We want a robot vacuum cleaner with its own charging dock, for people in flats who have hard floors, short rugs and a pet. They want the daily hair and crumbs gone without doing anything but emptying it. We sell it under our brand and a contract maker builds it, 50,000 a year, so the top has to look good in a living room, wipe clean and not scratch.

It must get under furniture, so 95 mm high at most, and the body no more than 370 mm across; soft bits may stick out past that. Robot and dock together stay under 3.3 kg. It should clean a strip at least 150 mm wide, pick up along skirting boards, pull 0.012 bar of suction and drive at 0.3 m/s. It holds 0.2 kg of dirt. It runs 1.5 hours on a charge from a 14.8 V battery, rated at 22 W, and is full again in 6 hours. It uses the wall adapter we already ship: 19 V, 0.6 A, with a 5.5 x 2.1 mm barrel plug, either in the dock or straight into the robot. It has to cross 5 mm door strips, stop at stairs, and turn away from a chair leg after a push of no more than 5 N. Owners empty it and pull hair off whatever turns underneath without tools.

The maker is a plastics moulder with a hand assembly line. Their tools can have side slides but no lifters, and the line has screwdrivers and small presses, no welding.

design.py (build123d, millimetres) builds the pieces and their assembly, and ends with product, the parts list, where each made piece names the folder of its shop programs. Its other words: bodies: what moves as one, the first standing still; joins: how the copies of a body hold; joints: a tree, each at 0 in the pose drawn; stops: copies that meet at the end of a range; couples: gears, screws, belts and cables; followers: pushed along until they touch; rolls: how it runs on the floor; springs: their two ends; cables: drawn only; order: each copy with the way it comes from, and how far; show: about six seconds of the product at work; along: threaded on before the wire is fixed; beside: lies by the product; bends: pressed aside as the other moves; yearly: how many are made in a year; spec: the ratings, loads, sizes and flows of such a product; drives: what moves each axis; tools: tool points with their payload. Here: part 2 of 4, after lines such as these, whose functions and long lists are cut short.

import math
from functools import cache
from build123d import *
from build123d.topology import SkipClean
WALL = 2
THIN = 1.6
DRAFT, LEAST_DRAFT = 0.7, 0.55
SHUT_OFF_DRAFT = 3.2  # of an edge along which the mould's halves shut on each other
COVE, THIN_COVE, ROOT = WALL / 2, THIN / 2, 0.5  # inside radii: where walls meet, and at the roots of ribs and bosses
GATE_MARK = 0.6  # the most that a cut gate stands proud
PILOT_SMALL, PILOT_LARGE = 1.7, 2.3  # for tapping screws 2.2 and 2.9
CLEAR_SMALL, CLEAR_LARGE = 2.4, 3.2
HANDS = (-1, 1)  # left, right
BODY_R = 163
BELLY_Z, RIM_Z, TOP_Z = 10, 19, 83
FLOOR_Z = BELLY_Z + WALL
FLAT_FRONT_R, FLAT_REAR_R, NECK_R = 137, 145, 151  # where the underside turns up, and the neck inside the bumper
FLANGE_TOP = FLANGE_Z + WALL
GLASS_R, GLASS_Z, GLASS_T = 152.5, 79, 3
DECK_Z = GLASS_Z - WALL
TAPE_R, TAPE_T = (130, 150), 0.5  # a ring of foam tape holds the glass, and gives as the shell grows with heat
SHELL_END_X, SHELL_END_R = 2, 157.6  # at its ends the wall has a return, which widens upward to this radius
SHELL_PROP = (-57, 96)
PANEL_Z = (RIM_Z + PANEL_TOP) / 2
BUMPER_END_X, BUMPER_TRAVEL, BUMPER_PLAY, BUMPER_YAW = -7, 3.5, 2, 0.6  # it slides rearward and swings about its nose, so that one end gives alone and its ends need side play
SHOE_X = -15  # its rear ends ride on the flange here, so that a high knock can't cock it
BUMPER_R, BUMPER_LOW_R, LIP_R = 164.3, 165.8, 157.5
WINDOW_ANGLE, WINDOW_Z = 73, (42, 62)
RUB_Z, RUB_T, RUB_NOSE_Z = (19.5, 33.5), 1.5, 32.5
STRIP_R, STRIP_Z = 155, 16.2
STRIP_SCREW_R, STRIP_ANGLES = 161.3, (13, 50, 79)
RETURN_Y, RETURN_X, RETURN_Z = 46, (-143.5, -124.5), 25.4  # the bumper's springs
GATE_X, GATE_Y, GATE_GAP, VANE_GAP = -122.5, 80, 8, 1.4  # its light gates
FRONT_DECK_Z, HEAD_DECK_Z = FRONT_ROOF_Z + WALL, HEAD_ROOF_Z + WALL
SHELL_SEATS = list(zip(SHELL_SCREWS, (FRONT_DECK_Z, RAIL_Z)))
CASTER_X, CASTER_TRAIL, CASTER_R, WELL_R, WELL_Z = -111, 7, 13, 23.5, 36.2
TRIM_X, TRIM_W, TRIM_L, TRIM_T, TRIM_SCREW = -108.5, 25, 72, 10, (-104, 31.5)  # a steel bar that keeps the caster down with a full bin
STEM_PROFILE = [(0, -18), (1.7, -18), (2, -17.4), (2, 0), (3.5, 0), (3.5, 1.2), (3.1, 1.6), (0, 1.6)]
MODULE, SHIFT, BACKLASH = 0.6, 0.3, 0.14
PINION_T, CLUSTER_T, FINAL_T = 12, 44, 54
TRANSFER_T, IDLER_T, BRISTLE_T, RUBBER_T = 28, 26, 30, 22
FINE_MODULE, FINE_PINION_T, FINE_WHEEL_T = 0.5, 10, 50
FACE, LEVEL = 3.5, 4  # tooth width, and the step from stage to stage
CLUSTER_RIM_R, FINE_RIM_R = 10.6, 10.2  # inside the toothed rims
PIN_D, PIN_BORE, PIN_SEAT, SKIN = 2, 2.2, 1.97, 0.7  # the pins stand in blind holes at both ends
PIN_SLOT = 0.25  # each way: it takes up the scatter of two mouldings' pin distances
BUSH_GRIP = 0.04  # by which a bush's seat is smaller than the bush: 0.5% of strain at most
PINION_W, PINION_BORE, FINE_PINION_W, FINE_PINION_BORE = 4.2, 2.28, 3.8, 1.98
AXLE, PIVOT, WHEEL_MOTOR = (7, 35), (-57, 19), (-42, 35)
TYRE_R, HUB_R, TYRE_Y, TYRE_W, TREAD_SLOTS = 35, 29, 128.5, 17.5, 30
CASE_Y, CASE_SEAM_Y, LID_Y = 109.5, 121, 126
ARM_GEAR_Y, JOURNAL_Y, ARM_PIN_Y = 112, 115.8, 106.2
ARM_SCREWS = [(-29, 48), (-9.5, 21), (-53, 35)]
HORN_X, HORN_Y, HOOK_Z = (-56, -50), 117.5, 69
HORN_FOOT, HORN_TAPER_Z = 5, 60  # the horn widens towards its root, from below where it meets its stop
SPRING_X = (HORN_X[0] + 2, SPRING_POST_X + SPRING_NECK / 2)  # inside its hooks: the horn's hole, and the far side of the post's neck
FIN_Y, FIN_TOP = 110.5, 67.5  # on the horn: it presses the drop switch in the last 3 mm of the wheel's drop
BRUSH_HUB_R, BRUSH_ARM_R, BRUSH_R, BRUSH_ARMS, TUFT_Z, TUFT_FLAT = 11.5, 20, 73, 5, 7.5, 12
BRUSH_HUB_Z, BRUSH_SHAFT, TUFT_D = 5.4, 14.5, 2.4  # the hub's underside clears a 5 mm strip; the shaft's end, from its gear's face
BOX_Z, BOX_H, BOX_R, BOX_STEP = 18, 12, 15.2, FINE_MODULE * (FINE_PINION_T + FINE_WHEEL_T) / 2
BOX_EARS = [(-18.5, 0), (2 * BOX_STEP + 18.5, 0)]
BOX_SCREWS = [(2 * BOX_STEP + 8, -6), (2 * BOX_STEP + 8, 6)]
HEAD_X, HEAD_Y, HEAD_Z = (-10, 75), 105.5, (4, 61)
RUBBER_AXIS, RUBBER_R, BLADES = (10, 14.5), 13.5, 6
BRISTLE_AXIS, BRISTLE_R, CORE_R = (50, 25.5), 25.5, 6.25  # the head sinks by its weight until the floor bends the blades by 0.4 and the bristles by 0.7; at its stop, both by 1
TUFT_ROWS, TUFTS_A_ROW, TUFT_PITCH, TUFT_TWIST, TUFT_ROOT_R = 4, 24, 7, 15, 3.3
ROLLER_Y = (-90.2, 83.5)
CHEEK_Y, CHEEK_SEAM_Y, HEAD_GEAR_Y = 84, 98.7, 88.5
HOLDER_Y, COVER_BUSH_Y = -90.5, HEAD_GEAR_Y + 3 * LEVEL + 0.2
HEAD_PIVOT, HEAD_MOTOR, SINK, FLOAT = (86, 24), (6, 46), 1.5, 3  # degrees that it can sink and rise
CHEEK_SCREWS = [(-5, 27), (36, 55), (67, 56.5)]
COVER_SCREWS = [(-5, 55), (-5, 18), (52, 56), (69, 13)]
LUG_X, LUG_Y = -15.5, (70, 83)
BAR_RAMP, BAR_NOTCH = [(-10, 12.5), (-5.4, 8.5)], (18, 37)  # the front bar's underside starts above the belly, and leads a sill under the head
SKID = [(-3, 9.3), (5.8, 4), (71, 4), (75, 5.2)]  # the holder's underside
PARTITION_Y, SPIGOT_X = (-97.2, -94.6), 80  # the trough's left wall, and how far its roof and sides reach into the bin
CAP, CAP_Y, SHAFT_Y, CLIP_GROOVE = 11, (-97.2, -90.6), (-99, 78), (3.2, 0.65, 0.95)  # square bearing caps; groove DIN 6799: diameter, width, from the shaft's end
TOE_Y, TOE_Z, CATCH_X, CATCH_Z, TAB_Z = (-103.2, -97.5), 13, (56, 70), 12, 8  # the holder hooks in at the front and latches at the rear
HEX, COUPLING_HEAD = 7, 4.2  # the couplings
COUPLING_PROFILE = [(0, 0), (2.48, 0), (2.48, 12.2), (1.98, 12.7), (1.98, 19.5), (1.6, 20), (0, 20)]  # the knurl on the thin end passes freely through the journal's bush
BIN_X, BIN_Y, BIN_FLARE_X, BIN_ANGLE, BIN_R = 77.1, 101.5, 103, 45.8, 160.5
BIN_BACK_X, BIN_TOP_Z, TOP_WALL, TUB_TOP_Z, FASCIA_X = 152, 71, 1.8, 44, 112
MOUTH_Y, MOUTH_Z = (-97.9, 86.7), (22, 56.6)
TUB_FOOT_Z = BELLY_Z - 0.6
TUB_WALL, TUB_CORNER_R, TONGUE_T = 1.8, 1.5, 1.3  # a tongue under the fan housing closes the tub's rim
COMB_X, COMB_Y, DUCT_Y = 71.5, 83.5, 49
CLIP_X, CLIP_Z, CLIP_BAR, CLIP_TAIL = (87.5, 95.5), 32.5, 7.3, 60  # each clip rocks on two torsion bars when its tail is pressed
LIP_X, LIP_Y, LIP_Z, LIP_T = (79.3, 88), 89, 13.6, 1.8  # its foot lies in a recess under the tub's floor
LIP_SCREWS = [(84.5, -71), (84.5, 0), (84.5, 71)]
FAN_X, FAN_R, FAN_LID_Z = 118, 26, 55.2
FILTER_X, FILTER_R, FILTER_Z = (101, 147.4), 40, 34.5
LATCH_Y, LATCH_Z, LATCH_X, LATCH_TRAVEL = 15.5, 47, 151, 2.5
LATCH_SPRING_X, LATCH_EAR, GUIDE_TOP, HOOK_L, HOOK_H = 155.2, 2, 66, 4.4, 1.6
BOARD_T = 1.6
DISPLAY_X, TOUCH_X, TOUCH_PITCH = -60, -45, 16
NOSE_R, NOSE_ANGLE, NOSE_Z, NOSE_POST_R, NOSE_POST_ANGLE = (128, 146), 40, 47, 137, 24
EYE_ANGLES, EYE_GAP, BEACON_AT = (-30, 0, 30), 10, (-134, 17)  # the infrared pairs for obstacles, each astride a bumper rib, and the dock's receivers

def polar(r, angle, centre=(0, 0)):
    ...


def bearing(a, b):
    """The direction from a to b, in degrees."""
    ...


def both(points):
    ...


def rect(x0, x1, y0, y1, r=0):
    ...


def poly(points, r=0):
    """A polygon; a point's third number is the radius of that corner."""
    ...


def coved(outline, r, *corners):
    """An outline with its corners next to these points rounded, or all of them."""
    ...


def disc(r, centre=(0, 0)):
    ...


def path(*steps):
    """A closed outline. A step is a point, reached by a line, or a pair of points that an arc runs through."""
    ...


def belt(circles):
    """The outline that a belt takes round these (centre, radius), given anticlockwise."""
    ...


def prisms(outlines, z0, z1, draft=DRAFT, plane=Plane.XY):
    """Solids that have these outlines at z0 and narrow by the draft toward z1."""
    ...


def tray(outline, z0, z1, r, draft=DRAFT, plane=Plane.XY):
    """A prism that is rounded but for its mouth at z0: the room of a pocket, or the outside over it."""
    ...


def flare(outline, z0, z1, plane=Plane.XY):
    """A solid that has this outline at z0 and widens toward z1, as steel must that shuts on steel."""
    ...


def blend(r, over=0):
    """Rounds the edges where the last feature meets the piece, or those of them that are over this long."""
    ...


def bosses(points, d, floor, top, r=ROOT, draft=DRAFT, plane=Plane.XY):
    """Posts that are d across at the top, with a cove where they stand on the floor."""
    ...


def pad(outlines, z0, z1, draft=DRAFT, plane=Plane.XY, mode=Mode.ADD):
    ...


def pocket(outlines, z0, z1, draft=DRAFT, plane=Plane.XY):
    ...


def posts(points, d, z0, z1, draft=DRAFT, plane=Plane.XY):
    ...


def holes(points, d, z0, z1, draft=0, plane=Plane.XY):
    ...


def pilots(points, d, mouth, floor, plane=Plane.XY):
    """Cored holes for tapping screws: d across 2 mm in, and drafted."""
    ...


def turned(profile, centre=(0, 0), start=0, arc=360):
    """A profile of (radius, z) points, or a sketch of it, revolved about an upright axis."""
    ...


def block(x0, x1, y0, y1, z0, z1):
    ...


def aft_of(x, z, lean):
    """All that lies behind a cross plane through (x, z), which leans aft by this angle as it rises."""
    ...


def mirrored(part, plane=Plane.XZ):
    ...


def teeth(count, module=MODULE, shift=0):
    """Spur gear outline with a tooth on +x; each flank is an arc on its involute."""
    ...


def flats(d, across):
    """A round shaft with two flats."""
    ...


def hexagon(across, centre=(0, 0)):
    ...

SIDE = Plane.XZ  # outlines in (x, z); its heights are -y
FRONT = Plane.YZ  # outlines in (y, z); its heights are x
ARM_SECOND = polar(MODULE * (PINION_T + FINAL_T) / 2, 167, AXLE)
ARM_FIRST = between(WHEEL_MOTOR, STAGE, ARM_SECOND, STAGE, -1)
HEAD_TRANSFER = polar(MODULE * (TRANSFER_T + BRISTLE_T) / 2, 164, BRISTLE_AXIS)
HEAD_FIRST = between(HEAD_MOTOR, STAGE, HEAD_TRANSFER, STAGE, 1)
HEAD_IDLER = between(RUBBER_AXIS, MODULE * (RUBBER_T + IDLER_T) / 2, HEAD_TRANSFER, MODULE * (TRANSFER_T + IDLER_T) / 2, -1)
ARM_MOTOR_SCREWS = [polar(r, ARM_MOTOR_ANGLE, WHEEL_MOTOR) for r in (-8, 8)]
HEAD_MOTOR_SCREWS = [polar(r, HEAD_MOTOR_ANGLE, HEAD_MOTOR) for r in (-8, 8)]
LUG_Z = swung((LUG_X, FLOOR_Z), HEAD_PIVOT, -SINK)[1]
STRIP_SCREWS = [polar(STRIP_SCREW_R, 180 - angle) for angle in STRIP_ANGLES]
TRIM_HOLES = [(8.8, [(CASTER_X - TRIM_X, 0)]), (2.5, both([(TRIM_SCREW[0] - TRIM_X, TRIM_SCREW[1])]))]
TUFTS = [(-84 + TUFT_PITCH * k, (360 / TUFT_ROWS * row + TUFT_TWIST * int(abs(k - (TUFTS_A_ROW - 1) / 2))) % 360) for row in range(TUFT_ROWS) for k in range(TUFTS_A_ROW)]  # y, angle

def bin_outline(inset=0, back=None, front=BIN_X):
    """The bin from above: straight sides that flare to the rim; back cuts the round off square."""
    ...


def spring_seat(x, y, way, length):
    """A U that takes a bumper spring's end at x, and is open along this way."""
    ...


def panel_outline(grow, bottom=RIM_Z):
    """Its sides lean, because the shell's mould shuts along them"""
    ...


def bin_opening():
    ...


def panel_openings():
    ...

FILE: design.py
@cache
def make_top_shell():
    seat, groove = GLASS_R + 1, [(159.2, GLASS_Z + 0.8), (BODY_R - 2.7, GLASS_Z + 0.8)]
    rear = path((0, DECK_Z), (SHELL_END_R, DECK_Z), *groove, (BODY_R - WALL, RIM_Z), (BODY_R, RIM_Z), (BODY_R - 0.7, TOP_Z - 1.8),
                ((BODY_R - 1.5, TOP_Z - 0.3), (BODY_R - 3.4, TOP_Z - 0.5)), (157, GLASS_Z), (0, GLASS_Z))
    front = [(0, DECK_Z), (seat - 1.7, DECK_Z, COVE), (seat - 1.6, 70), (seat - 0.25, 70), (seat + 0.13, DECK_Z), (seat + 0.1, GLASS_Z), (0, GLASS_Z)]
    returns = [(BODY_R - WALL - 0.2, RIM_Z), (BODY_R - 1, RIM_Z), (BODY_R - 1.6, GLASS_Z + 1.6), (159.2, GLASS_Z + 1.6), (SHELL_END_R - 0.2, DECK_Z + 0.5)]
    behind = aft_of(SHELL_END_X, RIM_Z, LEAST_DRAFT)
    with BuildPart() as shell:
        pad(disc(seat - 0.5), DECK_Z, GLASS_Z, 0)
        # under the deck: ribs over the bin, fins, props and screw columns
        pad([rect(80, math.sqrt(150**2 - y**2), y - 0.7, y + 0.7) for y in (-90, -60, -30, 30, 60, 90)], DECK_Z + 0.5, BIN_TOP_Z + 0.2)
        fins = [Rot(0, 0, 180 + angle) * rect(NOSE_R[0] + 10, 151, -0.9, 0.9) for angle in EYE_ANGLES] + [rect(-150, BEACON_AT[0] + 1, hand * (BEACON_AT[1] - 4.9), hand * (BEACON_AT[1] - 3.1)) for hand in HANDS]
        pad(fins, DECK_Z + 0.5, NOSE_Z + BOARD_T + 0.3, LEAST_DRAFT)  # between the nose's senders and receivers, and inboard of the dock's receivers, so that each of these sees ahead and to its own side
        pad([rect(x, x + 1.4, -y, y) for x, y in ((-112, 98), (-12, 104), (20, 104), (72, 104))], DECK_Z + 0.5, DECK_Z - 3)
        posts(both([SHELL_PROP]), 3.6, DECK_Z + 0.5, FRONT_DECK_Z)
        for point, z in SHELL_SEATS:
            posts(both([point]), 6.2, DECK_Z + 0.5, z)
        fillet(shell.faces().sort_by(SortBy.AREA)[-2].inner_wires().edges(), ROOT)
        # the wall round the rear, and the skirt inside the bumper
        add(turned(coved(rear, ROOT, *groove), start=180) & behind)
        add(turned(front) - behind)
        add((turned(returns, start=180) & behind) - aft_of(SHELL_END_X + 1.4, RIM_Z, DRAFT))
        add([bin_opening(), *panel_openings()], mode=Mode.SUBTRACT)
        # the latch's catch, the columns' holes, and openings for display and keys
        catch, under_rim = LATCH_X + HOOK_L + 0.5, turned([(150, 60), (161, 60), (161, GLASS_Z + 1.5), (159.4, GLASS_Z + 1.5), (157.3, DECK_Z + 1), (150, DECK_Z + 1)], start=-10, arc=20)
        pad(rect(catch, catch + 1.6, -10, 10), DECK_Z + 0.5, BIN_TOP_Z + 0.3)
        add([rib & under_rim for rib in prisms([rect(catch + 0.8, 162, y - 0.6, y + 0.6) for y in (-8, 0, 8)], GLASS_Z + 2, BIN_TOP_Z + 0.3)])  # these hold the hook down until the bin is home
        for point, z in SHELL_SEATS:
            holes(both([point]), 3.4, GLASS_Z, z + 9, DRAFT)
            pilots(both([point]), PILOT_LARGE, z, z + 9)
        pocket(rect(DISPLAY_X - 8, DISPLAY_X + 8, -21, 21, 1), DECK_Z, GLASS_Z, 0)
        holes([(TOUCH_X, k * TOUCH_PITCH) for k in (-1, 0, 1)], 10, DECK_Z, GLASS_Z)
    return shell.part


def make_top_glass():
    with BuildPart() as glass:
        Cylinder(GLASS_R, GLASS_T, align=(Align.CENTER, Align.CENTER, Align.MIN))
        chamfer(glass.edges().group_by(Axis.Z)[-1], 0.5)
    return glass.part


def make_glass_tape():
    with BuildPart() as tape:
        pad(disc(TAPE_R[1]) - disc(TAPE_R[0]), 0, TAPE_T, 0)
    return tape.part


def flank_panel():
    """Lies on +x here. Its rim sits behind the shell's wall."""
    wall = lambda r0, r1: turned([(r0, RIM_Z), (r1, RIM_Z), (r1 - 0.34, 50), (r0 - 0.34, 50)], start=-20, arc=40)
    with BuildPart() as panel:
        add(wall(BODY_R - 3, BODY_R) & prisms(panel_outline(0), 155, 170, LEAST_DRAFT, FRONT)[0])
        add(wall(BODY_R - 4.2, BODY_R - WALL - 0.15) & prisms(panel_outline(2.5), 155, 170, LEAST_DRAFT, FRONT)[0])
        add(wall(150, BODY_R - WALL) & prisms(panel_outline(-1.7, RIM_Z + 1.4), 150, 170, LEAST_DRAFT, FRONT)[0], mode=Mode.SUBTRACT)
    return panel.part


SPEAKER_AT, SPEAKER_X = (-8, PANEL_Z + 0.7), 158.4
SWITCH_AT, JACK_AT, PANEL_FACE_X = (-5, PANEL_Z), (10, PANEL_Z), 160.9


@cache
def make_speaker_panel():
    with BuildPart() as panel:
        add(flank_panel())
        seat = (disc(10, SPEAKER_AT) - disc(8.3, SPEAKER_AT)) & rect(-30, 30, 29.6, 50)  # the speaker's
        add(prisms(seat, SPEAKER_X, 170, 0, FRONT)[0] & turned([(0, 0), (BODY_R - 1, 0), (BODY_R - 1, 50), (0, 50)], start=180))
        pocket([belt([((y, 24.5), 1.1), ((y, 27.5), 1.1)]) for y in (-14, -8, -2)], 164, 158, DRAFT, FRONT)
    return panel.part


@cache
def make_switch_panel():
    with BuildPart() as panel:
        add(flank_panel())
        seats = [rect(SWITCH_AT[0] - 9.2, JACK_AT[0] + 7.5, PANEL_Z - 7.5, PANEL_Z + 7.5, 1)]
        add([solid & turned([(0, 0), (BODY_R - 1, 0), (BODY_R - 1, 50), (0, 50)], start=180) for solid in prisms(seats, PANEL_FACE_X - 2, 170, 0, FRONT)])
        pocket([rect(SWITCH_AT[0] - 7.8, SWITCH_AT[0] + 7.8, PANEL_Z - 5.6, PANEL_Z + 5.6, 0.4), disc(5.4, JACK_AT)], PANEL_FACE_X, 170, 0, FRONT)
        pocket([rect(SWITCH_AT[0] - 6.7, SWITCH_AT[0] + 6.7, PANEL_Z - 4.3, PANEL_Z + 4.3), disc(4.1, JACK_AT)], 150, 170, 0, FRONT)  # rocker switch 15 x 10.5, barrel socket M8
    return panel.part


def bumper_r(z):
    """The outside of the bumper's upper wall."""
    return BUMPER_R - (z - 39) * 0.6 / 42


def window_room(gap):
    """The window band as seen from ahead; the draft makes it a little wider at the nose than at its ends."""
    angle = WINDOW_ANGLE + math.degrees(gap / BUMPER_R)
    band = prisms(rect(-180, 180, WINDOW_Z[0] - gap - 1.2, WINDOW_Z[1] + gap + 1.2), -170, -30, LEAST_DRAFT, FRONT)[0]
    return band & turned([(150, 30), (175, 30), (175, 70), (150, 70)], start=180 - angle, arc=2 * angle)


def rib_r(z):
    """The inner edge of the bumper's ribs, along which its mould shuts"""
    return LIP_R - (DECK_Z + 1.3 - z) * math.tan(math.radians(SHUT_OFF_DRAFT))


@cache
def make_bumper():
    lip_z = DECK_Z + 0.5
    profile = path((BUMPER_LOW_R - WALL, RIM_Z), (BUMPER_LOW_R, RIM_Z), (BUMPER_LOW_R - 0.3, 37), (BUMPER_R, 39), (bumper_r(81), 81), ((162.9, TOP_Z - 0.3), (160.8, TOP_Z - 0.4)),
                   (LIP_R, GLASS_Z + 0.2), (LIP_R, lip_z), (LIP_R + 1.6, lip_z), (160.6, lip_z + 2), (bumper_r(79.5) - WALL, lip_z + 2), (BUMPER_R - WALL, 38), (BUMPER_LOW_R - WALL - 0.3, 36))
    foot = FLANGE_TOP + 0.2
    inside = turned([(rib_r(foot), foot), (LIP_R - 0.62, foot), (LIP_R - 0.58, RIM_Z - 1), (BUMPER_LOW_R - 1, RIM_Z - 1), (BUMPER_LOW_R - 1, 36), (BUMPER_R - 1, 39), (bumper_r(80) - 1, 80), (LIP_R + 1.2, 80),
                     (rib_r(78.6), 78.6)], start=80, arc=200)
    with BuildPart() as bumper:
        add(turned(profile, start=80, arc=200))
        # inside: screw columns, spring seats, shoes, vanes for the light gates, and end lugs
        posts(both(STRIP_SCREWS), 4.2, lip_z + 2.4, RIM_Z, LEAST_DRAFT)
        for hand in HANDS:
            seat, gate = hand * RETURN_Y, hand * GATE_Y
            ribs = [rect(-170, -140, seat - 1.6, seat + 1.6), rect(-150, -130, gate - 1.2, gate + 1.2), rect(SHOE_X - 1.5, SHOE_X + 1.5, hand * 150, hand * 170)]
            add([rib & inside for rib in prisms(ribs, 80, foot, LEAST_DRAFT)])
            blend(ROOT, 12)
            pad([rect(-149, RETURN_X[0] - 1, seat - 0.9, seat + 0.9), spring_seat(RETURN_X[0], seat, 1, 3)], foot, RETURN_Z + 4, LEAST_DRAFT)
            pad(rect(-134, GATE_X - VANE_GAP, gate - 0.7, gate + 0.7), FLANGE_TOP + 2.4, 31, LEAST_DRAFT)
        add(prisms(rect(-170, -150, -1.6, 1.6), 80, RIM_Z, LEAST_DRAFT)[0] & inside)  # the nose rib; it and the vanes' ribs touch the window, and keep its reflection from the receivers
        blend(ROOT, 12)
        webs = [Rot(0, 0, 180 + hand * angle) * rect(STRIP_SCREW_R, 170, -1.4, 1.4) for angle in STRIP_ANGLES for hand in HANDS]
        lugs = [rect(BUMPER_END_X - 3.1, BUMPER_END_X + 2, y - 9, y + 9) for _, y in both([(0, 160)])]
        add([rib & inside for rib in prisms(webs, 80, RIM_Z, LEAST_DRAFT)])
        add([rib & inside for rib in prisms(lugs, 80, RIM_Z, LEAST_DRAFT)])
        blend(ROOT, 12)
        add(aft_of(BUMPER_END_X, RIM_Z, -LEAST_DRAFT), mode=Mode.SUBTRACT)
        pilots(both(STRIP_SCREWS), PILOT_SMALL, RIM_Z, RIM_Z + 19)
        skin = turned([(bumper_r(39) - WALL - 0.02, 39), (175, 39), (175, 70), (bumper_r(70) - WALL - 0.02, 70)], start=80, arc=200)
        add(window_room(0.15) & skin, mode=Mode.SUBTRACT)
    return bumper.part


@cache
def make_bumper_window():
    with BuildPart() as window:
        add(turned([(bumper_r(39) - WALL + 0.03, 39), (bumper_r(39), 39), (bumper_r(70), 70), (bumper_r(70) - WALL + 0.03, 70)], start=80, arc=200))
        add(window_room(0), mode=Mode.INTERSECT)
    return window.part

@cache
def make_rub_strip():
    (z0, z1), r = RUB_Z, lambda z: BUMPER_LOW_R - (z - RIM_Z) * 0.3 / 18 + 0.03
    with BuildPart() as strip:
        add(turned([(r(z0), z0), (r(z0) + RUB_T - 0.5, z0), (r(z1) + RUB_T + 0.2, RUB_NOSE_Z), (r(z1) + RUB_T - 0.5, z1), (r(z1), z1)], start=105, arc=150))
    return strip.part


@cache
def make_right_strip():
    with BuildPart() as strip:
        add(turned([(STRIP_R, STRIP_Z), (BUMPER_LOW_R - 1.8, STRIP_Z), (BUMPER_LOW_R - 0.2, RIM_Z - 1), (BUMPER_LOW_R - 0.2, RIM_Z), (STRIP_R, RIM_Z)], start=90, arc=89.95))
        add(block(BUMPER_END_X, 9, 0, 200, 0, 30), mode=Mode.SUBTRACT)
        pocket(path((-79, 130), (-30, 130), (-30, 152), (-35, 153), polar(160.4, 104), (polar(160.4, 112), polar(160.4, 120))), STRIP_Z, RIM_Z, 0)  # room for a cliff sensor
        holes(STRIP_SCREWS, 4.6, STRIP_Z, STRIP_Z + 1.6)
        holes(STRIP_SCREWS, CLEAR_SMALL, STRIP_Z, RIM_Z)
    return strip.part


def make_left_strip():
    return mirrored(make_right_strip())


# ---------------------------------------------------------------- caster


@cache
def make_caster_fork():
    ball = (CASTER_TRAIL, 0)
    with BuildPart() as fork:
        for inset, low, r, mode in ((0, 9, 15.5, Mode.ADD), (2.4, 11, 14.6, Mode.SUBTRACT)):  # a funnel that closes the well
            with BuildSketch(Plane.XY.offset(low)):
                with Locations(ball):
                    Circle(r)
            with BuildSketch(Plane.XY.offset(22)):
                Circle(WELL_R - 0.85 - inset)
            loft(mode=mode)
        pad(Pos(*ball) * flats(30.6, 26.8), 10, 29)
        pad(rect(CASTER_TRAIL - 2.8, CASTER_TRAIL + 2.8, -16.5, 16.5), 11, CASTER_R + 2.8)
        bosses([(0, 0)], 8, 29, WELL_Z)
        add(tray(Pos(*ball) * flats(27.6, 23.2), 9, 27.2, THIN_COVE), mode=Mode.SUBTRACT)
        holes([(0, 0)], 3.95, 27, WELL_Z)
        holes([(CASTER_TRAIL, CASTER_R)], 2.95, -25, 25, 0, SIDE)
    return fork.part


@cache
def make_caster_shell():
    """Half of the ball."""
    r, inner, end = CASTER_R, CASTER_R - 1.8, 11
    with BuildPart() as shell:
        add(turned(path((1.58, 0), (2.9, 0), (3.05, end - 1.8), (math.sqrt(inner**2 - (end - 1.8) ** 2), end - 1.8), (polar(inner, 25), (inner, 0)), (r, 0),
                        (polar(r, 25), (math.sqrt(r**2 - end**2), end)), (1.7, end))))
    return shell.part


def make_caster_stem():
    with BuildPart() as stem:
        add(turned(STEM_PROFILE))
    return stem.part


def make_trim_bar():
    with BuildPart() as bar:
        pad(rect(-TRIM_W / 2, TRIM_W / 2, -TRIM_L / 2, TRIM_L / 2), 0, TRIM_T, 0)
        for d, points in TRIM_HOLES:
            holes(points, d, 0, TRIM_T)
    return bar.part


# ---------------------------------------------------------------- gears


def wheel_blank(outline, rim_r, hub_r, width):
    """A toothed rim on a web, cored from the side away from its pinion."""
    pad(outline, 0, width, 0)
    add(turned([(hub_r, 0), (rim_r, 0), (rim_r - 0.1, width - THIN), (hub_r + 0.1, width - THIN)]), mode=Mode.SUBTRACT)


@cache
def make_pinion():
    with BuildPart() as gear:
        pad(teeth(PINION_T, MODULE, SHIFT), 0, PINION_W, 0)
        holes([(0, 0)], PINION_BORE, 0, PINION_W)  # pressed on a 2.3 motor shaft, whose far end stands on an anvil
    return gear.part


def cluster(small, shift):
    with BuildPart() as gear:
        wheel_blank(teeth(CLUSTER_T, MODULE, -SHIFT), CLUSTER_RIM_R, 2.8, FACE)
        pad(teeth(small, MODULE, shift), FACE, 2 * LEVEL, 0)
        if small > 20:
            add(turned([(2.8, 2 * LEVEL), (6, 2 * LEVEL), (5.9, FACE), (2.9, FACE)]), mode=Mode.SUBTRACT)
        holes([(0, 0)], PIN_BORE, 0, 2 * LEVEL)
    return gear.part


@cache
def make_first_cluster():
    return cluster(PINION_T, SHIFT)


def make_second_cluster():
    return make_first_cluster()


@cache
def make_transfer_gear():
    return cluster(TRANSFER_T, 0)


@cache
def make_final_gear():
    """With the wheel's shaft: a journal in the case, one in the lid's bush, and two flats for the hub."""
    with BuildPart() as gear:
        wheel_blank(teeth(FINAL_T, MODULE, -SHIFT), 13.6, 4, LEVEL)
        posts([(0, 0)], 5.8, 0, -5, LEAST_DRAFT)
        posts([(0, 0)], 7.74, LEVEL, 13, LEAST_DRAFT)
        pad(flats(7.7, 6), 13, 21, LEAST_DRAFT)
        holes([(0, 0)], 3, -5, 10, LEAST_DRAFT)
        pilots([(0, 0)], PILOT_LARGE, 21, 10)
    return gear.part


def plain_gear(count, bore):
    with BuildPart() as gear:
        wheel_blank(teeth(count), MODULE * (count / 2 - 1.25) - 1.3, bore / 2 + 1.5, LEVEL) if count > 24 else pad(teeth(count), 0, LEVEL, 0)
        holes([(0, 0)], bore, 0, LEVEL)
    return gear.part


@cache
def make_idler():
    with BuildPart() as gear:
        add(plain_gear(IDLER_T, PIN_BORE))
    return gear.part


def make_bristle_gear():
    return plain_gear(BRISTLE_T, 3.95)


def make_rubber_gear():
    return plain_gear(RUBBER_T, 3.95)


@cache
def make_brush_pinion():
    with BuildPart() as gear:
        pad(teeth(FINE_PINION_T, FINE_MODULE, SHIFT), 0, FINE_PINION_W, 0)
        holes([(0, 0)], FINE_PINION_BORE, 0, FINE_PINION_W)  # pressed on a knurled 2 mm motor shaft
    return gear.part


@cache
def make_brush_cluster():
    with BuildPart() as gear:
        wheel_blank(teeth(FINE_WHEEL_T, FINE_MODULE, -SHIFT), FINE_RIM_R, 2.6, 3)
        pad(teeth(FINE_PINION_T, FINE_MODULE, SHIFT), 3, 7.3, 0)
        holes([(0, 0)], PIN_BORE, 0, 7.3)
    return gear.part


@cache
def make_brush_gear():
    """With the brush's shaft, which points to +z here."""
    with BuildPart() as gear:
        wheel_blank(teeth(FINE_WHEEL_T, FINE_MODULE, -SHIFT), FINE_RIM_R, 2.6, 3)
        posts([(0, 0)], 2.95, 0, -6, LEAST_DRAFT)
        posts([(0, 0)], 5.76, 3, 9, LEAST_DRAFT)
        pad(flats(5.7, 4.4), 9, BRUSH_SHAFT, LEAST_DRAFT)
        pilots([(0, 0)], PILOT_SMALL, BRUSH_SHAFT, 1.2)
    return gear.part


# ---------------------------------------------------------------- wheel modules


def arm_outline(inset=0):
    if inset:
        return belt([(WHEEL_MOTOR, 15.8 - inset), (ARM_FIRST, 16.1 - inset), (AXLE, 19 - inset), (ARM_SECOND, 16.1 - inset)])
    return belt([(WHEEL_MOTOR, 15.8), (ARM_FIRST, 16.1), (AXLE, 19), (ARM_SECOND, 16.1)])


def pivot_ear():
    return belt([(PIVOT, 4.2), (polar(15, bearing(WHEEL_MOTOR, PIVOT), WHEEL_MOTOR), 3.4)])


@cache
def make_right_gear_case():
    floor, seam = -CASE_Y - THIN, -CASE_SEAM_Y
    with BuildPart() as case:
        pad(arm_outline(), seam, -CASE_Y, plane=SIDE)
        pad(pivot_ear(), seam, -CASE_Y, plane=SIDE)
        pad(poly([(HORN_X[0], 40), (HORN_X[1] + HORN_FOOT, 40), (HORN_X[1], HORN_TAPER_Z), (HORN_X[1], HOOK_Z - 2), (HORN_X[1] - 2, HOOK_Z - 1), (HORN_X[1] - 2, HOOK_Z + 1), (HORN_X[1], HOOK_Z + 2),
                  (HORN_X[1], HOOK_Z + 4), (HORN_X[0], HOOK_Z + 4)]), seam, -HORN_Y, plane=SIDE)  # the horn that the spring hooks on
        holes([(SPRING_X[0], HOOK_Z)], 1.4, seam, -HORN_Y, LEAST_DRAFT, SIDE)
        pad(rect(HORN_X[0], HORN_X[0] + THIN, 41, FIN_TOP), -HORN_Y - 0.5, -FIN_Y, LEAST_DRAFT, SIDE)
        add(tray(arm_outline(THIN), seam, floor, THIN_COVE, plane=SIDE), mode=Mode.SUBTRACT)
        posts([ARM_FIRST], 5, floor + 0.5, -ARM_GEAR_Y + 0.2, 0, SIDE)
        bosses([ARM_SECOND], 4.6, floor, -ARM_GEAR_Y - LEVEL + 0.2, plane=SIDE)
        bosses([AXLE], 11.5, floor, -JOURNAL_Y - 4, THIN_COVE, plane=SIDE)
        bosses(ARM_SCREWS, 4.4, floor, seam, plane=SIDE)
        add(tray(disc(3.85, AXLE), -JOURNAL_Y, floor, ROOT, plane=SIDE), mode=Mode.SUBTRACT)
        holes([AXLE], 9 - BUSH_GRIP, -JOURNAL_Y - 2.4, -JOURNAL_Y, 0, SIDE)  # sintered bush 6 x 9 x 4
        holes([AXLE], 9, -JOURNAL_Y - 4, -JOURNAL_Y - 2.4, 4, SIDE)
        holes([ARM_SECOND], PIN_D, seam, -CASE_Y - SKIN - 2.6, LEAST_DRAFT, SIDE)
        holes([ARM_FIRST, ARM_SECOND], PIN_SEAT, seam, -CASE_Y - SKIN, plane=SIDE)
        pilots(ARM_SCREWS, PILOT_SMALL, seam, floor, plane=SIDE)
        holes([WHEEL_MOTOR], 10.1, floor, -CASE_Y, plane=SIDE)  # motor 385: boss 10, two M2.5 at 16
        holes(ARM_MOTOR_SCREWS, 2.8, floor, -CASE_Y, plane=SIDE)
        holes([PIVOT], 3.1, seam, -CASE_Y, LEAST_DRAFT, SIDE)
        holes([polar(17.3, bearing(WHEEL_MOTOR, PIVOT), WHEEL_MOTOR)], 2.8, seam, floor, DRAFT, SIDE)
    return case.part


def make_left_gear_case():
    return mirrored(make_right_gear_case())


@cache
def make_right_gear_lid():
    roof, seam = -LID_Y + THIN, -CASE_SEAM_Y
    with BuildPart() as lid:
        pad(arm_outline(), seam, -LID_Y, plane=SIDE)
        pad(pivot_ear(), seam, -LID_Y, plane=SIDE)
        bosses([AXLE], 36.8, -LID_Y, -LID_Y - 6, ROOT / 2, 2 * DRAFT, SIDE)  # a collar that runs inside the wheel
        add(tray(disc(17, AXLE), -LID_Y - 6, -LID_Y, THIN_COVE, 2 * DRAFT, SIDE), mode=Mode.SUBTRACT)
        add(tray(arm_outline(THIN), seam, roof, THIN_COVE, plane=SIDE), mode=Mode.SUBTRACT)
        bosses([AXLE], 15.4, -LID_Y, -LID_Y - 6.3, THIN_COVE, plane=SIDE)
        bosses([ARM_FIRST], 4.6, roof, -ARM_GEAR_Y - 2 * LEVEL - 0.2, plane=SIDE)
        with BuildPart():
            bosses(ARM_SCREWS, 7, roof, seam, plane=SIDE)
            pad(arm_outline(THIN / 2), seam, -LID_Y, plane=SIDE, mode=Mode.INTERSECT)
        holes([AXLE], 12 - BUSH_GRIP, roof + 0.01, -LID_Y - 7, plane=SIDE)  # sintered bush 8 x 12 x 8
        holes([AXLE], 12, -LID_Y - 6.3, roof - 2.8, LEAST_DRAFT, SIDE)
        posts([ARM_FIRST, ARM_SECOND], 4.4, -LID_Y + 0.5, -LID_Y - 1, 0, SIDE)
        holes([ARM_FIRST, ARM_SECOND], PIN_D + 0.05, -ARM_GEAR_Y, -LID_Y - 1 + SKIN, plane=SIDE)
        holes(ARM_SCREWS, 4.5, -LID_Y - 7, seam - THIN, DRAFT, SIDE)
        holes(ARM_SCREWS, CLEAR_SMALL, seam, -LID_Y, plane=SIDE)
        holes([PIVOT], 3.15, seam, -LID_Y, LEAST_DRAFT, SIDE)
    return lid.part


def make_left_gear_lid():
    return mirrored(make_right_gear_lid())


RIM = [(HUB_R + dr, TYRE_W / 2 + dz) for dr, dz in ((-0.1, -TYRE_W / 2), (0, -2), (0.9, -1.5), (1, 0), (0.9, 1.5), (0, 2), (-0.1, TYRE_W / 2))]  # a ridge keys the tyre


@cache
def make_wheel_hub():
    """z = 0 is the tyre's inner side."""
    w, seat = TYRE_W, ARM_GEAR_Y + 2 * LEVEL + 21 - TYRE_Y
    with BuildPart() as hub:
        add(turned([(HUB_R - 1.7, 0), *RIM, (HUB_R - 1.8, w), (HUB_R - 2.6, w - 1),
                    (3.6, w - 1), (3.5, seat + WALL), (CLEAR_LARGE / 2, seat + WALL), (CLEAR_LARGE / 2, seat), (0.5, seat), (0.5, 4.6), (5.8, 4.6), (6, w - 3, COVE), (HUB_R - 1.9, w - 3, COVE)]))
        pad([Rot(0, 0, 60 * k + 30) * rect(5, HUB_R - 1, -0.7, 0.7) for k in range(6)], w - 2.5, 8)
        fillet([edge for edge in hub.edges(Select.NEW) if (edge @ 0.5).Z > 8.1], ROOT)
        pocket(flats(7.82, 6.12), 4, seat, LEAST_DRAFT)
        pocket(rect(-3.6, 3.6, -1.2, 1.2), seat, seat + GATE_MARK)  # room for the mark of the shaft's gate
    return hub.part


@cache
def make_tyre():
    w, r = TYRE_W, HUB_R - 0.1
    with BuildPart() as tyre:
        add(turned(path((r, 0), (TYRE_R - 2, 0), (TYRE_R - 0.8, 1.2), ((TYRE_R, w / 2), (TYRE_R - 0.8, w - 1.2)), (TYRE_R - 2, w), *reversed(RIM[1:]))))
        pitch = 360 / TREAD_SLOTS
        for row, span in enumerate(((0, w / 2 - 1.6), (w, w / 2 + 1.6))):
            pocket([Rot(0, 0, pitch * (k + row / 3)) * rect(TYRE_R - 1.5, TYRE_R + 1, -1.3, 1.3) for k in range(TREAD_SLOTS)], *span, 1)
    return tyre.part


# ---------------------------------------------------------------- side brushes


def box_outline(inset=0):
    return belt([((0, 0), BOX_R - inset), ((2 * BOX_STEP, 0), BOX_R - inset)])


def box_ears():
    return [belt([((x, 0), 3.6), ((x - math.copysign(4.5, x), 0), 3.6)]) for x, _ in BOX_EARS]


@cache
def make_brush_case():
    seam = BOX_H - 1.5
    with BuildPart() as case:
        pad(box_outline(), seam, 0)
        pad(box_ears(), seam - WALL, seam, 0)
        pocket(box_outline(1.5), seam, 1.5)
        posts([(0, 0)], 9.6, -2, 2.3, 0)
        posts([(BOX_STEP, 0)], 4.4, 1, 2, 0)
        holes([(0, 0)], 6, -2, 2.3)
        holes([(BOX_STEP, 0)], PIN_SEAT, SKIN, 2)
        holes(BOX_SCREWS, CLEAR_SMALL, 0, 1.5)
        holes(BOX_EARS, CLEAR_LARGE, 0, seam)
    return case.part


@cache
def make_brush_lid():
    seam, motor = BOX_H - 1.5, 2 * BOX_STEP
    with BuildPart() as lid:
        pad([box_outline(), *box_ears()], seam, BOX_H, 0)
        posts([(BOX_STEP, 0)], 4.4, BOX_H + 2 * SKIN + 0.1, 9.7, 0)
        posts(BOX_SCREWS, 4.2, seam, 1.5)
        posts([(0, 0)], 6, BOX_H - 0.5, BOX_H + 1, 0)
        holes([(0, 0)], 3.2, seam, BOX_H - 0.3)  # its floor takes the brush's thrust, after 0.2 of lift
        holes([(BOX_STEP, 0)], PIN_D + 0.05, 9, BOX_H + SKIN + 0.1)
        holes([(motor, 0)], 6.5, seam, BOX_H)  # motor 370: boss 6.4, two M3 at 17
        holes([(motor, -8.5), (motor, 8.5)], 3.2, seam, BOX_H)
        pilots(BOX_SCREWS, PILOT_SMALL, 1.5, seam)
        holes(BOX_EARS, CLEAR_LARGE, seam, BOX_H)
    return lid.part


@cache
def make_brush_hub():
    seat = BOX_Z + 5.5 - BRUSH_SHAFT
    arms = [FRONT.rotated((0, 0, 360 * k / BRUSH_ARMS)) for k in range(BRUSH_ARMS)]
    with BuildPart() as hub:
        add(turned([(CLEAR_SMALL / 2, seat), (CLEAR_SMALL / 2, seat - 1.6), (2.7, seat - 1.6), (2.8, BRUSH_HUB_Z), (BRUSH_HUB_R - 0.8, BRUSH_HUB_Z), (BRUSH_HUB_R, TUFT_Z), (BRUSH_HUB_R - 0.1, 9.6),
                    (BRUSH_HUB_R - 1.8, 9.6), (BRUSH_HUB_R - 2, TUFT_Z), (4.7, TUFT_Z), (4.5, 14.3), (0.5, 14.3), (0.5, seat)]))
        pocket(flats(5.82, 4.52), 15, seat, LEAST_DRAFT)
        pocket(rect(-2.6, 2.6, -1, 1), seat, seat - GATE_MARK)  # room for the mark of the shaft's gate
        for arm in arms:
            pad(rect(-3, 3, TUFT_Z - 2, TUFT_Z + 2, 1.5), BRUSH_HUB_R - 1.6, BRUSH_ARM_R, 0, arm)  # flat, to fit between a strip and the chassis
            holes([(0, TUFT_Z)], TUFT_D, BRUSH_ARM_R, BRUSH_HUB_R + 0.5, 0, arm)
        add(turned([(0, 0), (BRUSH_ARM_R - 0.5, 0), (BRUSH_ARM_R - 0.01, TUFT_Z), (BRUSH_ARM_R - 1, 20), (0, 20)], start=36), mode=Mode.INTERSECT)
    return hub.part


@cache
def make_side_tuft():
    """Nylon bristles, bound at the root, that fan out and droop; their ends are bent flat by the floor."""
    strands, length, root, knee = 9, BRUSH_R - BRUSH_ARM_R - 1, BRUSH_ARM_R + 0.6, BRUSH_R - TUFT_FLAT
    tips = []
    for k in range(strands):
        angle, step = -8 + 16 * k / (strands - 1), 16 / (strands - 1)
        tips += [polar(length + 9 - k % 2, angle - 0.3 * step, (-9, 0)), polar(length + 9 - k % 2, angle + 0.3 * step, (-9, 0)), polar(26 + 9 * (k % 2), angle + step / 2, (-9, 0))]
    with BuildPart() as tuft:
        posts([(0, TUFT_Z)], TUFT_D, BRUSH_HUB_R + 0.5, BRUSH_ARM_R + 3, 0, FRONT)
        fan = Pos(root, 0) * poly([(0, 1), (0, -1), *tips[:-1]])
        add(prisms(fan, 0, 10, 0)[0] & prisms(poly([(root, TUFT_Z - 1), (knee, 0), (BRUSH_R, 0), (BRUSH_R, 1.5), (knee, 1.8), (root, TUFT_Z + 1)]), -20, 20, 0, SIDE)[0])
    return tuft.part


# ---------------------------------------------------------------- cleaning head


def trough_outline(grow, rear):
    small, large = RUBBER_R + 1.5 + grow, BRISTLE_R + 2.5 + grow
    x = RUBBER_AXIS[0] - small
    cusp = 48 + 5 * grow
    return path((x - 0.2, 0), (rear, 0), (rear - 0.6, BRISTLE_AXIS[1] + large + 0.3), polar(large, 90, BRISTLE_AXIS), (polar(large, 125, BRISTLE_AXIS), polar(large, 158, BRISTLE_AXIS)),
                polar(small, cusp, RUBBER_AXIS), (polar(small, 115, RUBBER_AXIS), polar(small, 179, RUBBER_AXIS)))


def head_ear():
    return belt([((HEAD_X[1] - 4, HEAD_PIVOT[1]), 8), (HEAD_PIVOT, 4.5)])


def ear_root(z0, z1, less=0):
    """Behind the roller housing's end wall its ear is thicker."""
    grown = (z0 - 35) * math.tan(math.radians(DRAFT)) - less
    return prisms(rect(HEAD_X[1] + 0.2 - grown, 130, -120, -HEAD_Y + 3.4 + grown), z0, z1)[0]


def toe_slot():
    return prisms(rect(HEAD_X[0] - 1, -4.2, TOE_Z - 0.1, TOE_Z + 3), HEAD_Y + 1, -TOE_Y[1] - 0.2, LEAST_DRAFT, SIDE)[0]


def bar_notch():
    return prisms(rect(HEAD_X[0] - 2, HEAD_X[0] + 2, *BAR_NOTCH), 8, LUG_Z)[0]


@cache
def make_roller_housing():
    (x0, x1), (outer, inner) = HEAD_X, PARTITION_Y
    rim, (wall_x, wall_z) = HEAD_Z[0] + WALL, BAR_RAMP[1]
    with BuildPart() as housing:
        pad(coved(trough_outline(WALL, SPIGOT_X), COVE, polar(RUBBER_R, 58, RUBBER_AXIS)), -CHEEK_Y, HEAD_Y, 0, SIDE)
        for (x, z), foot in zip(CHEEK_SCREWS, (13, 48, 52)):
            add(prisms(rect(x - 2.6, x + 2.6, CHEEK_Y - 7, 90, 1), foot, z + 2.3)[0] & block(-40, 120, 0, CHEEK_Y, 0, 70))
        room = prisms(trough_outline(0, x1 + 30), -CHEEK_Y - 1, HEAD_Y, 0, SIDE)[0] & prisms(rect(-40, 120, -HEAD_Y + 1.7, 120), 0, 70)[0]
        add(room.solid().fillet(COVE, [edge for edge in room.faces().sort_by(Axis.Y)[0].edges() if edge.center().Z > 1 and edge.center().X < x1 + 10]), mode=Mode.SUBTRACT)
        # the partition, which goes on into the bin's mouth with a lead-in, and its slots for the bearing caps
        fin = poly([(60, outer), (SPIGOT_X - 2.6, outer), (SPIGOT_X - 0.7, outer + 1), (SPIGOT_X - 0.7, inner), (60, inner)])
        walls = prisms(rect(-40, x1, outer, inner), 56, 0, LEAST_DRAFT) + prisms(fin, 56, MOUTH_Z[0] + 0.7, LEAST_DRAFT)
        add([wall & prisms(trough_outline(1, 120), 90, 100, 0, SIDE)[0] for wall in walls])
        blend(THIN_COVE, 5)
        add(aft_of(x1, 0, -0.6) & prisms(poly([(70, -110), (90, -110), (90, outer + 4), (SPIGOT_X - 2.5, outer - 0.1), (70, outer - 0.1)]), 0, 70, 0)[0], mode=Mode.SUBTRACT)
        half, lean = CAP / 2 + 0.08, math.tan(math.radians(DRAFT))
        pocket([poly([(x + half, z + half), (x - half, z + half), (x - half - (z + half) * lean, 0), (x + half + (z + half) * lean, 0)]) for x, z in (RUBBER_AXIS, BRISTLE_AXIS)], 93, 99, 0, SIDE)
        ear = prisms(head_ear(), HEAD_Y, HEAD_Y - 4, 0, SIDE)[0]
        add([ear & block(x1 - 1, 95, -HEAD_Y, -HEAD_Y + 1.6, 0, 70), ear & ear_root(35, 15)])
        pad(poly([*BAR_RAMP, (wall_x, LUG_Z), (x0, LUG_Z)]), -CHEEK_Y, HEAD_Y, 0, SIDE)  # the front bar
        pocket(poly([(x0, 0), (120, 0), (120, rim), (6.7, rim), (-4.4, 12.7), (-4.7, wall_z), *BAR_RAMP[::-1]]), -110, 110, 0, SIDE)
        add([bar_notch(), toe_slot()], mode=Mode.SUBTRACT)
        pad([rect(LUG_X, -6, hand * LUG_Y[0], hand * LUG_Y[1]) for hand in HANDS], LUG_Z, LUG_Z + 2.5, 0)  # these land on the wheel brackets when the head has sunk
        pilots(CHEEK_SCREWS, PILOT_SMALL, -CHEEK_Y, -CHEEK_Y + 5.5, SIDE)
        holes([HEAD_PIVOT], 2.96, HEAD_Y - 4, HEAD_Y, 0, SIDE)
        a, b = CATCH_X
        pocket([rect(a - 0.3, b + 0.3, CATCH_Z - 0.15, CATCH_Z + 5), rect(a - 1, b + 1, 0, TAB_Z + 0.4)], HEAD_Y, HEAD_Y - 2.4, 0, SIDE)  # for the holder's barb and its tab
    return housing.part


def catch_room():
    return prisms(rect(*CATCH_X, -90, -110), HEAD_Z[0], 24, SHUT_OFF_DRAFT)[0]


@cache
def make_end_holder():
    (z0, _), floor, (front, low) = HEAD_Z, HEAD_Z[0] + WALL, SKID[0]
    with BuildPart() as holder:
        pad(poly([*SKID, (HEAD_X[1], floor), (6.4, floor), (front, low + 2.3)]), -HOLDER_Y, HEAD_Y, 0, SIDE)
        toe = poly([(front, low + 1), (front + 2.7, low - 0.5), (front + 2.5, TOE_Z + 2.1), (-7, TOE_Z + 2.1), (-8, TOE_Z + 1.4), (-8, TOE_Z + 0.1), (front - 0.1, TOE_Z + 0.1)])
        add(prisms(toe, 90, 110, 0, SIDE)[0] & prisms(rect(-20, 20, *TOE_Y), low - 1, 20, SHUT_OFF_DRAFT)[0])
        for x, z in (RUBBER_AXIS, BRISTLE_AXIS):  # a post under each bearing cap, and a stop with a lead-in at each shaft's end
            stop = SHAFT_Y[0] - 0.4
            pad([rect(x - 3.5, x + 3.5, *PARTITION_Y), rect(x - 0.8, x + 0.8, PARTITION_Y[1] - 1, stop - 1)], floor - 0.5, z - CAP / 2 - 0.1)
            side = poly([(stop + 0.25, floor - 0.5), (stop, z + 1.5), (stop - 1.3, z + 4.5), (stop - 2, z + 4.5), (stop - 2.3, floor - 0.5)])
            add(prisms(side, x - 4, x + 4, 0, FRONT)[0] & prisms(rect(x - 3, x + 3, -90, -110), floor - 0.5, 40)[0])
        # a folded spring whose square barb lies in the housing's end wall; its tab is pressed in with about 5 N
        pocket(rect(CATCH_X[0] - 0.6, CATCH_X[1] + 0.6, -98.5, -110), z0, floor, 0)
        spring = path((-97, z0), (-97.2, 19), ((-100.2, 22), (-103.2, 19)), (-103.25, CATCH_Z + 4.4), (-104.65, CATCH_Z + 0.6), (-104.7, CATCH_Z), (-103.4, CATCH_Z), (-103.4, TAB_Z), (-HEAD_Y + 0.1, TAB_Z),
                      (-HEAD_Y, z0), (-101.9, z0), (-101.7, 19), ((-100.2, 20.5), (-98.7, 19)), (-98.5, z0))
        add(prisms(spring, 50, 80, 0, FRONT)[0] & catch_room())
        pocket(poly([(35, z0 - 0.5), (80, z0 - 0.5), (80, z0 + 0.75)]), 90, 107, 0, SIDE)  # its rear slopes up, to clear a 5 mm strip with the head at its upper stop
    return holder.part


@cache
def make_bearing_cap():
    """Square, so that it can't turn in its slot."""
    length = CAP_Y[1] - CAP_Y[0]
    with BuildPart() as cap:
        pad(rect(-CAP / 2, CAP / 2, -CAP / 2, CAP / 2, ROOT), 0, length, LEAST_DRAFT)
        holes([(0, 0)], 8 - BUSH_GRIP, 0, 4)  # sintered bush 4 x 8 x 4
        holes([(0, 0)], 8, 0, 1.2, 6)
        holes([(0, 0)], 4.6, 4, length)
    return cap.part


def cheek_outline(inset=0):
    """Its underside is a skid, with a ramp at each end."""
    (x0, x1), (z0, z1) = HEAD_X, HEAD_Z
    corners = [((x0 + 3, z0 + 12), 3), ((x0 + 20, z0 + 10), 10), ((x1 - 11, z0 + 10), 10), ((x1 - 3, z0 + 7), 3), ((x1 - 10, z1 - 10), 10), ((x0 + 10, z1 - 10), 10)]
    return belt([(centre, r - inset) for centre, r in corners])


HEAD_PINS = [HEAD_FIRST, HEAD_TRANSFER, HEAD_IDLER]
CHEEK_FIN_Z = (MOUTH_Z[0] + 0.7, MOUTH_Z[1] - 0.8)


@cache
def make_head_case():
    floor, seam, roller_axes = -CHEEK_Y - WALL, -CHEEK_SEAM_Y, [RUBBER_AXIS, BRISTLE_AXIS]
    with BuildPart() as case:
        pad(cheek_outline(), seam, -CHEEK_Y, plane=SIDE)
        pad(rect(HEAD_X[1] - 5, SPIGOT_X - 0.6, *CHEEK_FIN_Z), -CHEEK_Y, floor, 20, SIDE)  # this fin reaches into the bin's mouth, and the wall over it leans in
        add(prisms(rect(HEAD_X[1] - 2.5, HEAD_X[1] + 0.15, 0, 70), -CHEEK_Y, seam, LEAST_DRAFT, SIDE)[0] & flare(rect(HEAD_X[1] - 5, SPIGOT_X - 0.6, *CHEEK_FIN_Z), -CHEEK_Y, seam, SIDE))
        add(tray(cheek_outline(THIN), seam, floor, THIN_COVE, plane=SIDE), mode=Mode.SUBTRACT)
        holes(CHEEK_SCREWS[2:], 4.3, floor - 1, floor, 0, SIDE)  # a flat seat in the cove
        for level, centre in enumerate(HEAD_PINS):
            bosses([centre], 4.2, floor, -HEAD_GEAR_Y - level * LEVEL + 0.2, plane=SIDE)
        bosses(roller_axes, 11, floor, -CHEEK_Y - 5.2, THIN_COVE, plane=SIDE)
        bosses(COVER_SCREWS, 4.4, floor, seam, plane=SIDE)
        holes(roller_axes, 8 - BUSH_GRIP, -CHEEK_Y, -CHEEK_Y - 4, 0, SIDE)  # sintered bushes 5 x 8 x 4
        holes(roller_axes, 8, -CHEEK_Y, -CHEEK_Y - 1.2, 6, SIDE)
        holes(roller_axes, 5.8, -CHEEK_Y, -CHEEK_Y - 5.2, DRAFT, SIDE)
        holes(HEAD_PINS, PIN_SEAT, -CHEEK_Y - SKIN, -CHEEK_Y - SKIN - 4, 0, SIDE)
        holes(HEAD_PINS, PIN_D, seam, -CHEEK_Y - SKIN - 4, LEAST_DRAFT, SIDE)  # their lead-in
        pilots(COVER_SCREWS, PILOT_SMALL, seam, floor, SIDE)
        holes(CHEEK_SCREWS, CLEAR_SMALL, -CHEEK_Y, floor, 0, SIDE)
        holes([HEAD_MOTOR], 10.1, -CHEEK_Y, floor, 0, SIDE)  # motor 385: boss 10, two M2.5 at 16
        holes(HEAD_MOTOR_SCREWS, 2.8, -CHEEK_Y, floor, 0, SIDE)
        holes(HEAD_MOTOR_SCREWS, 5.4, floor, -CHEEK_Y - 1.4, 0, SIDE)
    return case.part


@cache
def make_head_cover():
    roof, seam, roller_axes = -HEAD_Y + 1.8, -CHEEK_SEAM_Y, [RUBBER_AXIS, BRISTLE_AXIS]
    with BuildPart() as cover:
        pad(cheek_outline(), seam, -HEAD_Y, plane=SIDE)
        pad(head_ear(), -HEAD_Y + 3.2, -HEAD_Y, 0, SIDE)
        add(tray(cheek_outline(THIN), seam, roof, THIN_COVE, plane=SIDE), mode=Mode.SUBTRACT)
        bosses([HEAD_FIRST], 4.6, roof, -HEAD_GEAR_Y - 2 * LEVEL - 0.2, plane=SIDE)
        bosses(HEAD_PINS[1:], 4.6, roof, -HEAD_GEAR_Y - 3 * LEVEL - 0.2, plane=SIDE)
        bosses(roller_axes, 11, roof, -COVER_BUSH_Y, THIN_COVE, plane=SIDE)
        with BuildPart():
            bosses(COVER_SCREWS, 7, roof, seam, plane=SIDE)
            pad(cheek_outline(THIN / 2), seam, -HEAD_Y, plane=SIDE, mode=Mode.INTERSECT)
        holes(roller_axes, 8 - BUSH_GRIP, -COVER_BUSH_Y - 3, seam, 0, SIDE)  # sintered bushes 4 x 8 x 3
        holes(roller_axes, 8, -COVER_BUSH_Y, -COVER_BUSH_Y - 0.6, 15, SIDE)
        holes(roller_axes, 5, seam, -HEAD_Y, DRAFT, SIDE)
        holes([HEAD_TRANSFER], PIN_D + 0.02, -HEAD_GEAR_Y, -HEAD_Y + SKIN, LEAST_DRAFT, SIDE)  # this pin locates the cover; the other two stand in slots that point at it
        slots = [belt([(polar(way * PIN_SLOT, bearing(HEAD_TRANSFER, pin), pin), PIN_D / 2 + 0.04) for way in (-1, 1)]) for pin in (HEAD_FIRST, HEAD_IDLER)]
        pocket(slots, -HEAD_Y + SKIN, -HEAD_GEAR_Y, -LEAST_DRAFT, SIDE)
        holes(COVER_SCREWS, 4.5, -HEAD_Y, seam - THIN, DRAFT, SIDE)
        holes(COVER_SCREWS, CLEAR_SMALL, -HEAD_Y, seam, 0, SIDE)
        holes([HEAD_PIVOT], 2.96, -HEAD_Y, seam, 0, SIDE)
    return cover.part


def make_coupling():
    """A hexagon head that drives a roller; the gear is pressed on its knurl."""
    with BuildPart() as coupling:
        pad(hexagon(HEX), 0, -COUPLING_HEAD, 0)
        add(turned(COUPLING_PROFILE))
    return coupling.part


def make_roller_shaft():
    (d, width, land), length = CLIP_GROOVE, SHAFT_Y[1] - SHAFT_Y[0]
    with BuildPart() as shaft:
        add(turned([(0, 0), (1.7, 0), (2, 0.3), (2, land), (d / 2, land), (d / 2, land + width), (2, land + width), (2, length), (0, length)]))
    return shaft.part


def roller_core(radius, guard_r):
    """Along z, which is the robot's y: a hair guard at the idle end, and a socket for the coupling at the other."""
    y0, y1 = ROLLER_Y
    add(turned([(2, y0), (guard_r, y0 + 0.3), (guard_r, y0 + 1.7), (radius, y0 + 2.1), (radius, y1), (0, y1), (0, SHAFT_Y[1]), (2, SHAFT_Y[1])]))
    pocket(hexagon(HEX + 0.25), y1, y1 - 4.4)


@cache
def make_rubber_core():
    y1 = ROLLER_Y[1]
    with BuildPart() as core:
        roller_core(5.5, 8)
        add(turned([(3.6, -86), (7.4, -86.2), (7.4, y1 - 7.8), (3.6, y1 - 8)]), mode=Mode.SUBTRACT)  # the blades are moulded on here
    return core.part


@cache
def make_rubber_blades():
    y0, y1, tip, lengths, slot = -86, ROLLER_Y[1] - 8, 82, 5, 3.6
    pitch = (tip - y0 + slot) / lengths
    notches = [y0 + k * pitch - slot / 2 for k in range(1, lengths)]
    edge = [point for y in notches for point in ((15, y - slot / 2 - 0.2), (6.5, y - slot / 2), (6.5, y + slot / 2), (15, y + slot / 2 + 0.2))]
    with BuildPart() as blades:
        pad([disc(5.5)] + [Rot(0, 0, 360 * k / BLADES) * poly([(5, -1), (RUBBER_R - 0.05, -0.55), (RUBBER_R - 0.05, 0.55), (5, 1)]) for k in range(BLADES)], y0 - 1, tip + 1, 0)
        add(turned([(3.6, y0), (5.6, y0 - 0.1), (15, y0 + 0.3), *edge, (15, tip - 0.3), (5.7, tip), (5.7, y1 + 0.11), (3.6, y1)], start=30), mode=Mode.INTERSECT)
    return blades.part


def make_bristle_blank():
    with BuildPart() as core:
        roller_core(CORE_R, 13)
    return core.part


@cache
def make_bristle_core():
    with BuildPart() as core:
        add(make_bristle_blank())
        drill = turned([(0, -0.75), (1.25, 0), (1.25, 4), (0, 4)])
        add([tuft_place(y, angle) * drill for y, angle in TUFTS], mode=Mode.SUBTRACT)
    return core.part


def tuft_place(y, angle):
    return Location(Plane((*polar(TUFT_ROOT_R, angle), y), x_dir=(0, 0, 1), z_dir=(*polar(1, angle), 0)))


@cache
def make_roller_tuft():
    with BuildPart() as tuft:
        length, root = BRISTLE_R - TUFT_ROOT_R, 1.27  # packed tight in a hole of 2.5
        add(turned([(0, 0), (root, 0), (root, CORE_R - TUFT_ROOT_R + 0.3), (4, length - 0.3), (0, length)]))
    return tuft.part


# ---------------------------------------------------------------- bin


def tub_mouth(more=0):
    return flare(rect(COMB_X - 3, BIN_X + 3.5, MOUTH_Y[0] + 0.25 - more, MOUTH_Y[1] - 0.25 + more), MOUTH_Z[0] - more, TUB_TOP_Z)

@cache
def make_bin_tub():
    wall = TUB_WALL
    bowl = lambda inset: turned([(0, BELLY_Z + inset), (FLAT_REAR_R + 1 - inset / 4, BELLY_Z + inset, 3 * inset), (BODY_R + 4 - inset / 4, RIM_Z + inset), (BODY_R + 4, 60), (0, 60)], start=180)
    with BuildPart() as tub:
        add(prisms(bin_outline(0, BIN_BACK_X), TUB_TOP_Z, BELLY_Z)[0] & bowl(0))
        add(prisms(rect(BIN_BACK_X - 1, 170, -DUCT_Y, DUCT_Y), RIM_Z - 1, RIM_Z + 1, 0)[0] & prisms(disc(BIN_R), 0, 30, 0)[0])  # floor of the exhaust duct
        add(prisms(rect(BIN_BACK_X - 1, 170, -35, 35), RIM_Z - 1, RIM_Z + 1, 0)[0] & prisms(disc(BODY_R - 0.6), 0, 30, 0)[0])
        with BuildPart(mode=Mode.SUBTRACT):
            pad(coved(bin_outline(wall, BIN_BACK_X), TUB_CORNER_R), TUB_TOP_Z, BELLY_Z)
            add(bowl(wall), mode=Mode.INTERSECT)
            blend(wall / 2)
        add(tub_mouth(), mode=Mode.SUBTRACT)
        for x0, x1, y, z0, z1 in ((BIN_X + 0.1, BIN_X + 1.5, COMB_Y, FLOOR_Z, MOUTH_Z[0]), (BIN_BACK_X - 1.2, BIN_BACK_X + 0.3, DUCT_Y + 0.3, RIM_Z + 1, TUB_TOP_Z)):  # over the comb and the duct the wall leans in
            add(prisms(rect(x0, x1, -99, 99), z0, z1, LEAST_DRAFT)[0] & flare(rect(0, 200, -y, y), z0, z1))
        fillet([edge for edge in tub.edges().filter_by(Axis.Y).filter_by_position(Axis.Z, RIM_Z - 1, RIM_Z + 1) if edge.length > 90], ROOT)
        pad(rect(BIN_X + 1, LIP_X[1] + 0.3 + wall, -LIP_Y - 0.5 - wall, LIP_Y + 0.5 + wall, wall), BELLY_Z + 1, LIP_Z + wall)
        blend(ROOT)
        add(tray(rect(LIP_X[0] - 0.2, LIP_X[1] + 0.3, -LIP_Y - 0.5, LIP_Y + 0.5), BELLY_Z, LIP_Z, ROOT), mode=Mode.SUBTRACT)
        comb = prisms(poly([(BIN_X + 1, FLOOR_Z), (BIN_X + 1, 17), (COMB_X + 1, 13.8), (COMB_X, 13), (COMB_X, FLOOR_Z)]), -90, 90, 0, SIDE)[0]  # it reaches into the bristles
        add([tooth & comb for tooth in prisms([rect(70, 80, y - 0.75, y + 0.75) for y in range(-81, 82, 6)], FLOOR_Z, 18, 1)])
        for hand in HANDS:  # lugs for the clips
            pad(poly([(hand * (BIN_Y + dy), CLIP_Z + dz) for dy, dz in ((-1, 0), (0.9, 0), (0.9, 0.8), (-1, 4))]), *CLIP_X, 0, FRONT)
        pad([rect(BIN_X + 0.8, BIN_X + 3.3, hand * 95, hand * 98) for hand in HANDS], BELLY_Z + 0.5, TUB_FOOT_Z, 0)  # feet at its front corners
        posts([(FAN_X, 0)], 5, BELLY_Z + 0.5, TUB_FOOT_Z, 0)  # the sprue is cut off level with them
        bosses(LIP_SCREWS, 5, LIP_Z + wall, LIP_Z + 7)
        pilots(LIP_SCREWS, 1.85, LIP_Z, LIP_Z + 5.8)  # wider, for polycarbonate
    return tub.part


@cache
def make_bin_lip():
    with BuildPart() as lip:
        (x0, x1), foot = LIP_X, LIP_Z - LIP_T
        pad(poly([(x1, LIP_Z, ROOT), (x0, LIP_Z, ROOT), (x0 - 0.1, 9.9), (72.2, 1.4), (73.2, 0.8), (x0 + 1.6, 9.4), (x0 + 1.7, foot), (x1, foot)]), -LIP_Y, LIP_Y, 0, SIDE)
        pad(rect(60, 100, -LIP_Y, LIP_Y), LIP_Z, 0, SHUT_OFF_DRAFT, mode=Mode.INTERSECT)
        pocket([rect(70, 75, y - 1.2, y + 1.2) for y in range(-75, 76, 15)], 0, 9, 0)
        holes(LIP_SCREWS, CLEAR_SMALL, foot, LIP_Z)
    return lip.part


def filter_outline(inset=0):
    (x0, x1), r = FILTER_X, FILTER_R - inset
    return path((x1 - inset, -r), (x1 - inset, r), (x0 + FILTER_R, r), ((x0 + inset, 0), (x0 + FILTER_R, -r)))


def volute(grow):
    """An off-centre round that opens rearward on the right."""
    centre, r = (FAN_X, 2.5), FAN_R + 3.5 + grow
    tongue = polar(r, math.degrees(math.asin((15 - grow) / r)), centre)
    return path(polar(r, 90, centre), (polar(r, 230, centre), tongue), (FAN_X + 31 - grow, tongue[1]), (FAN_X + 31 - grow, centre[1] + r))
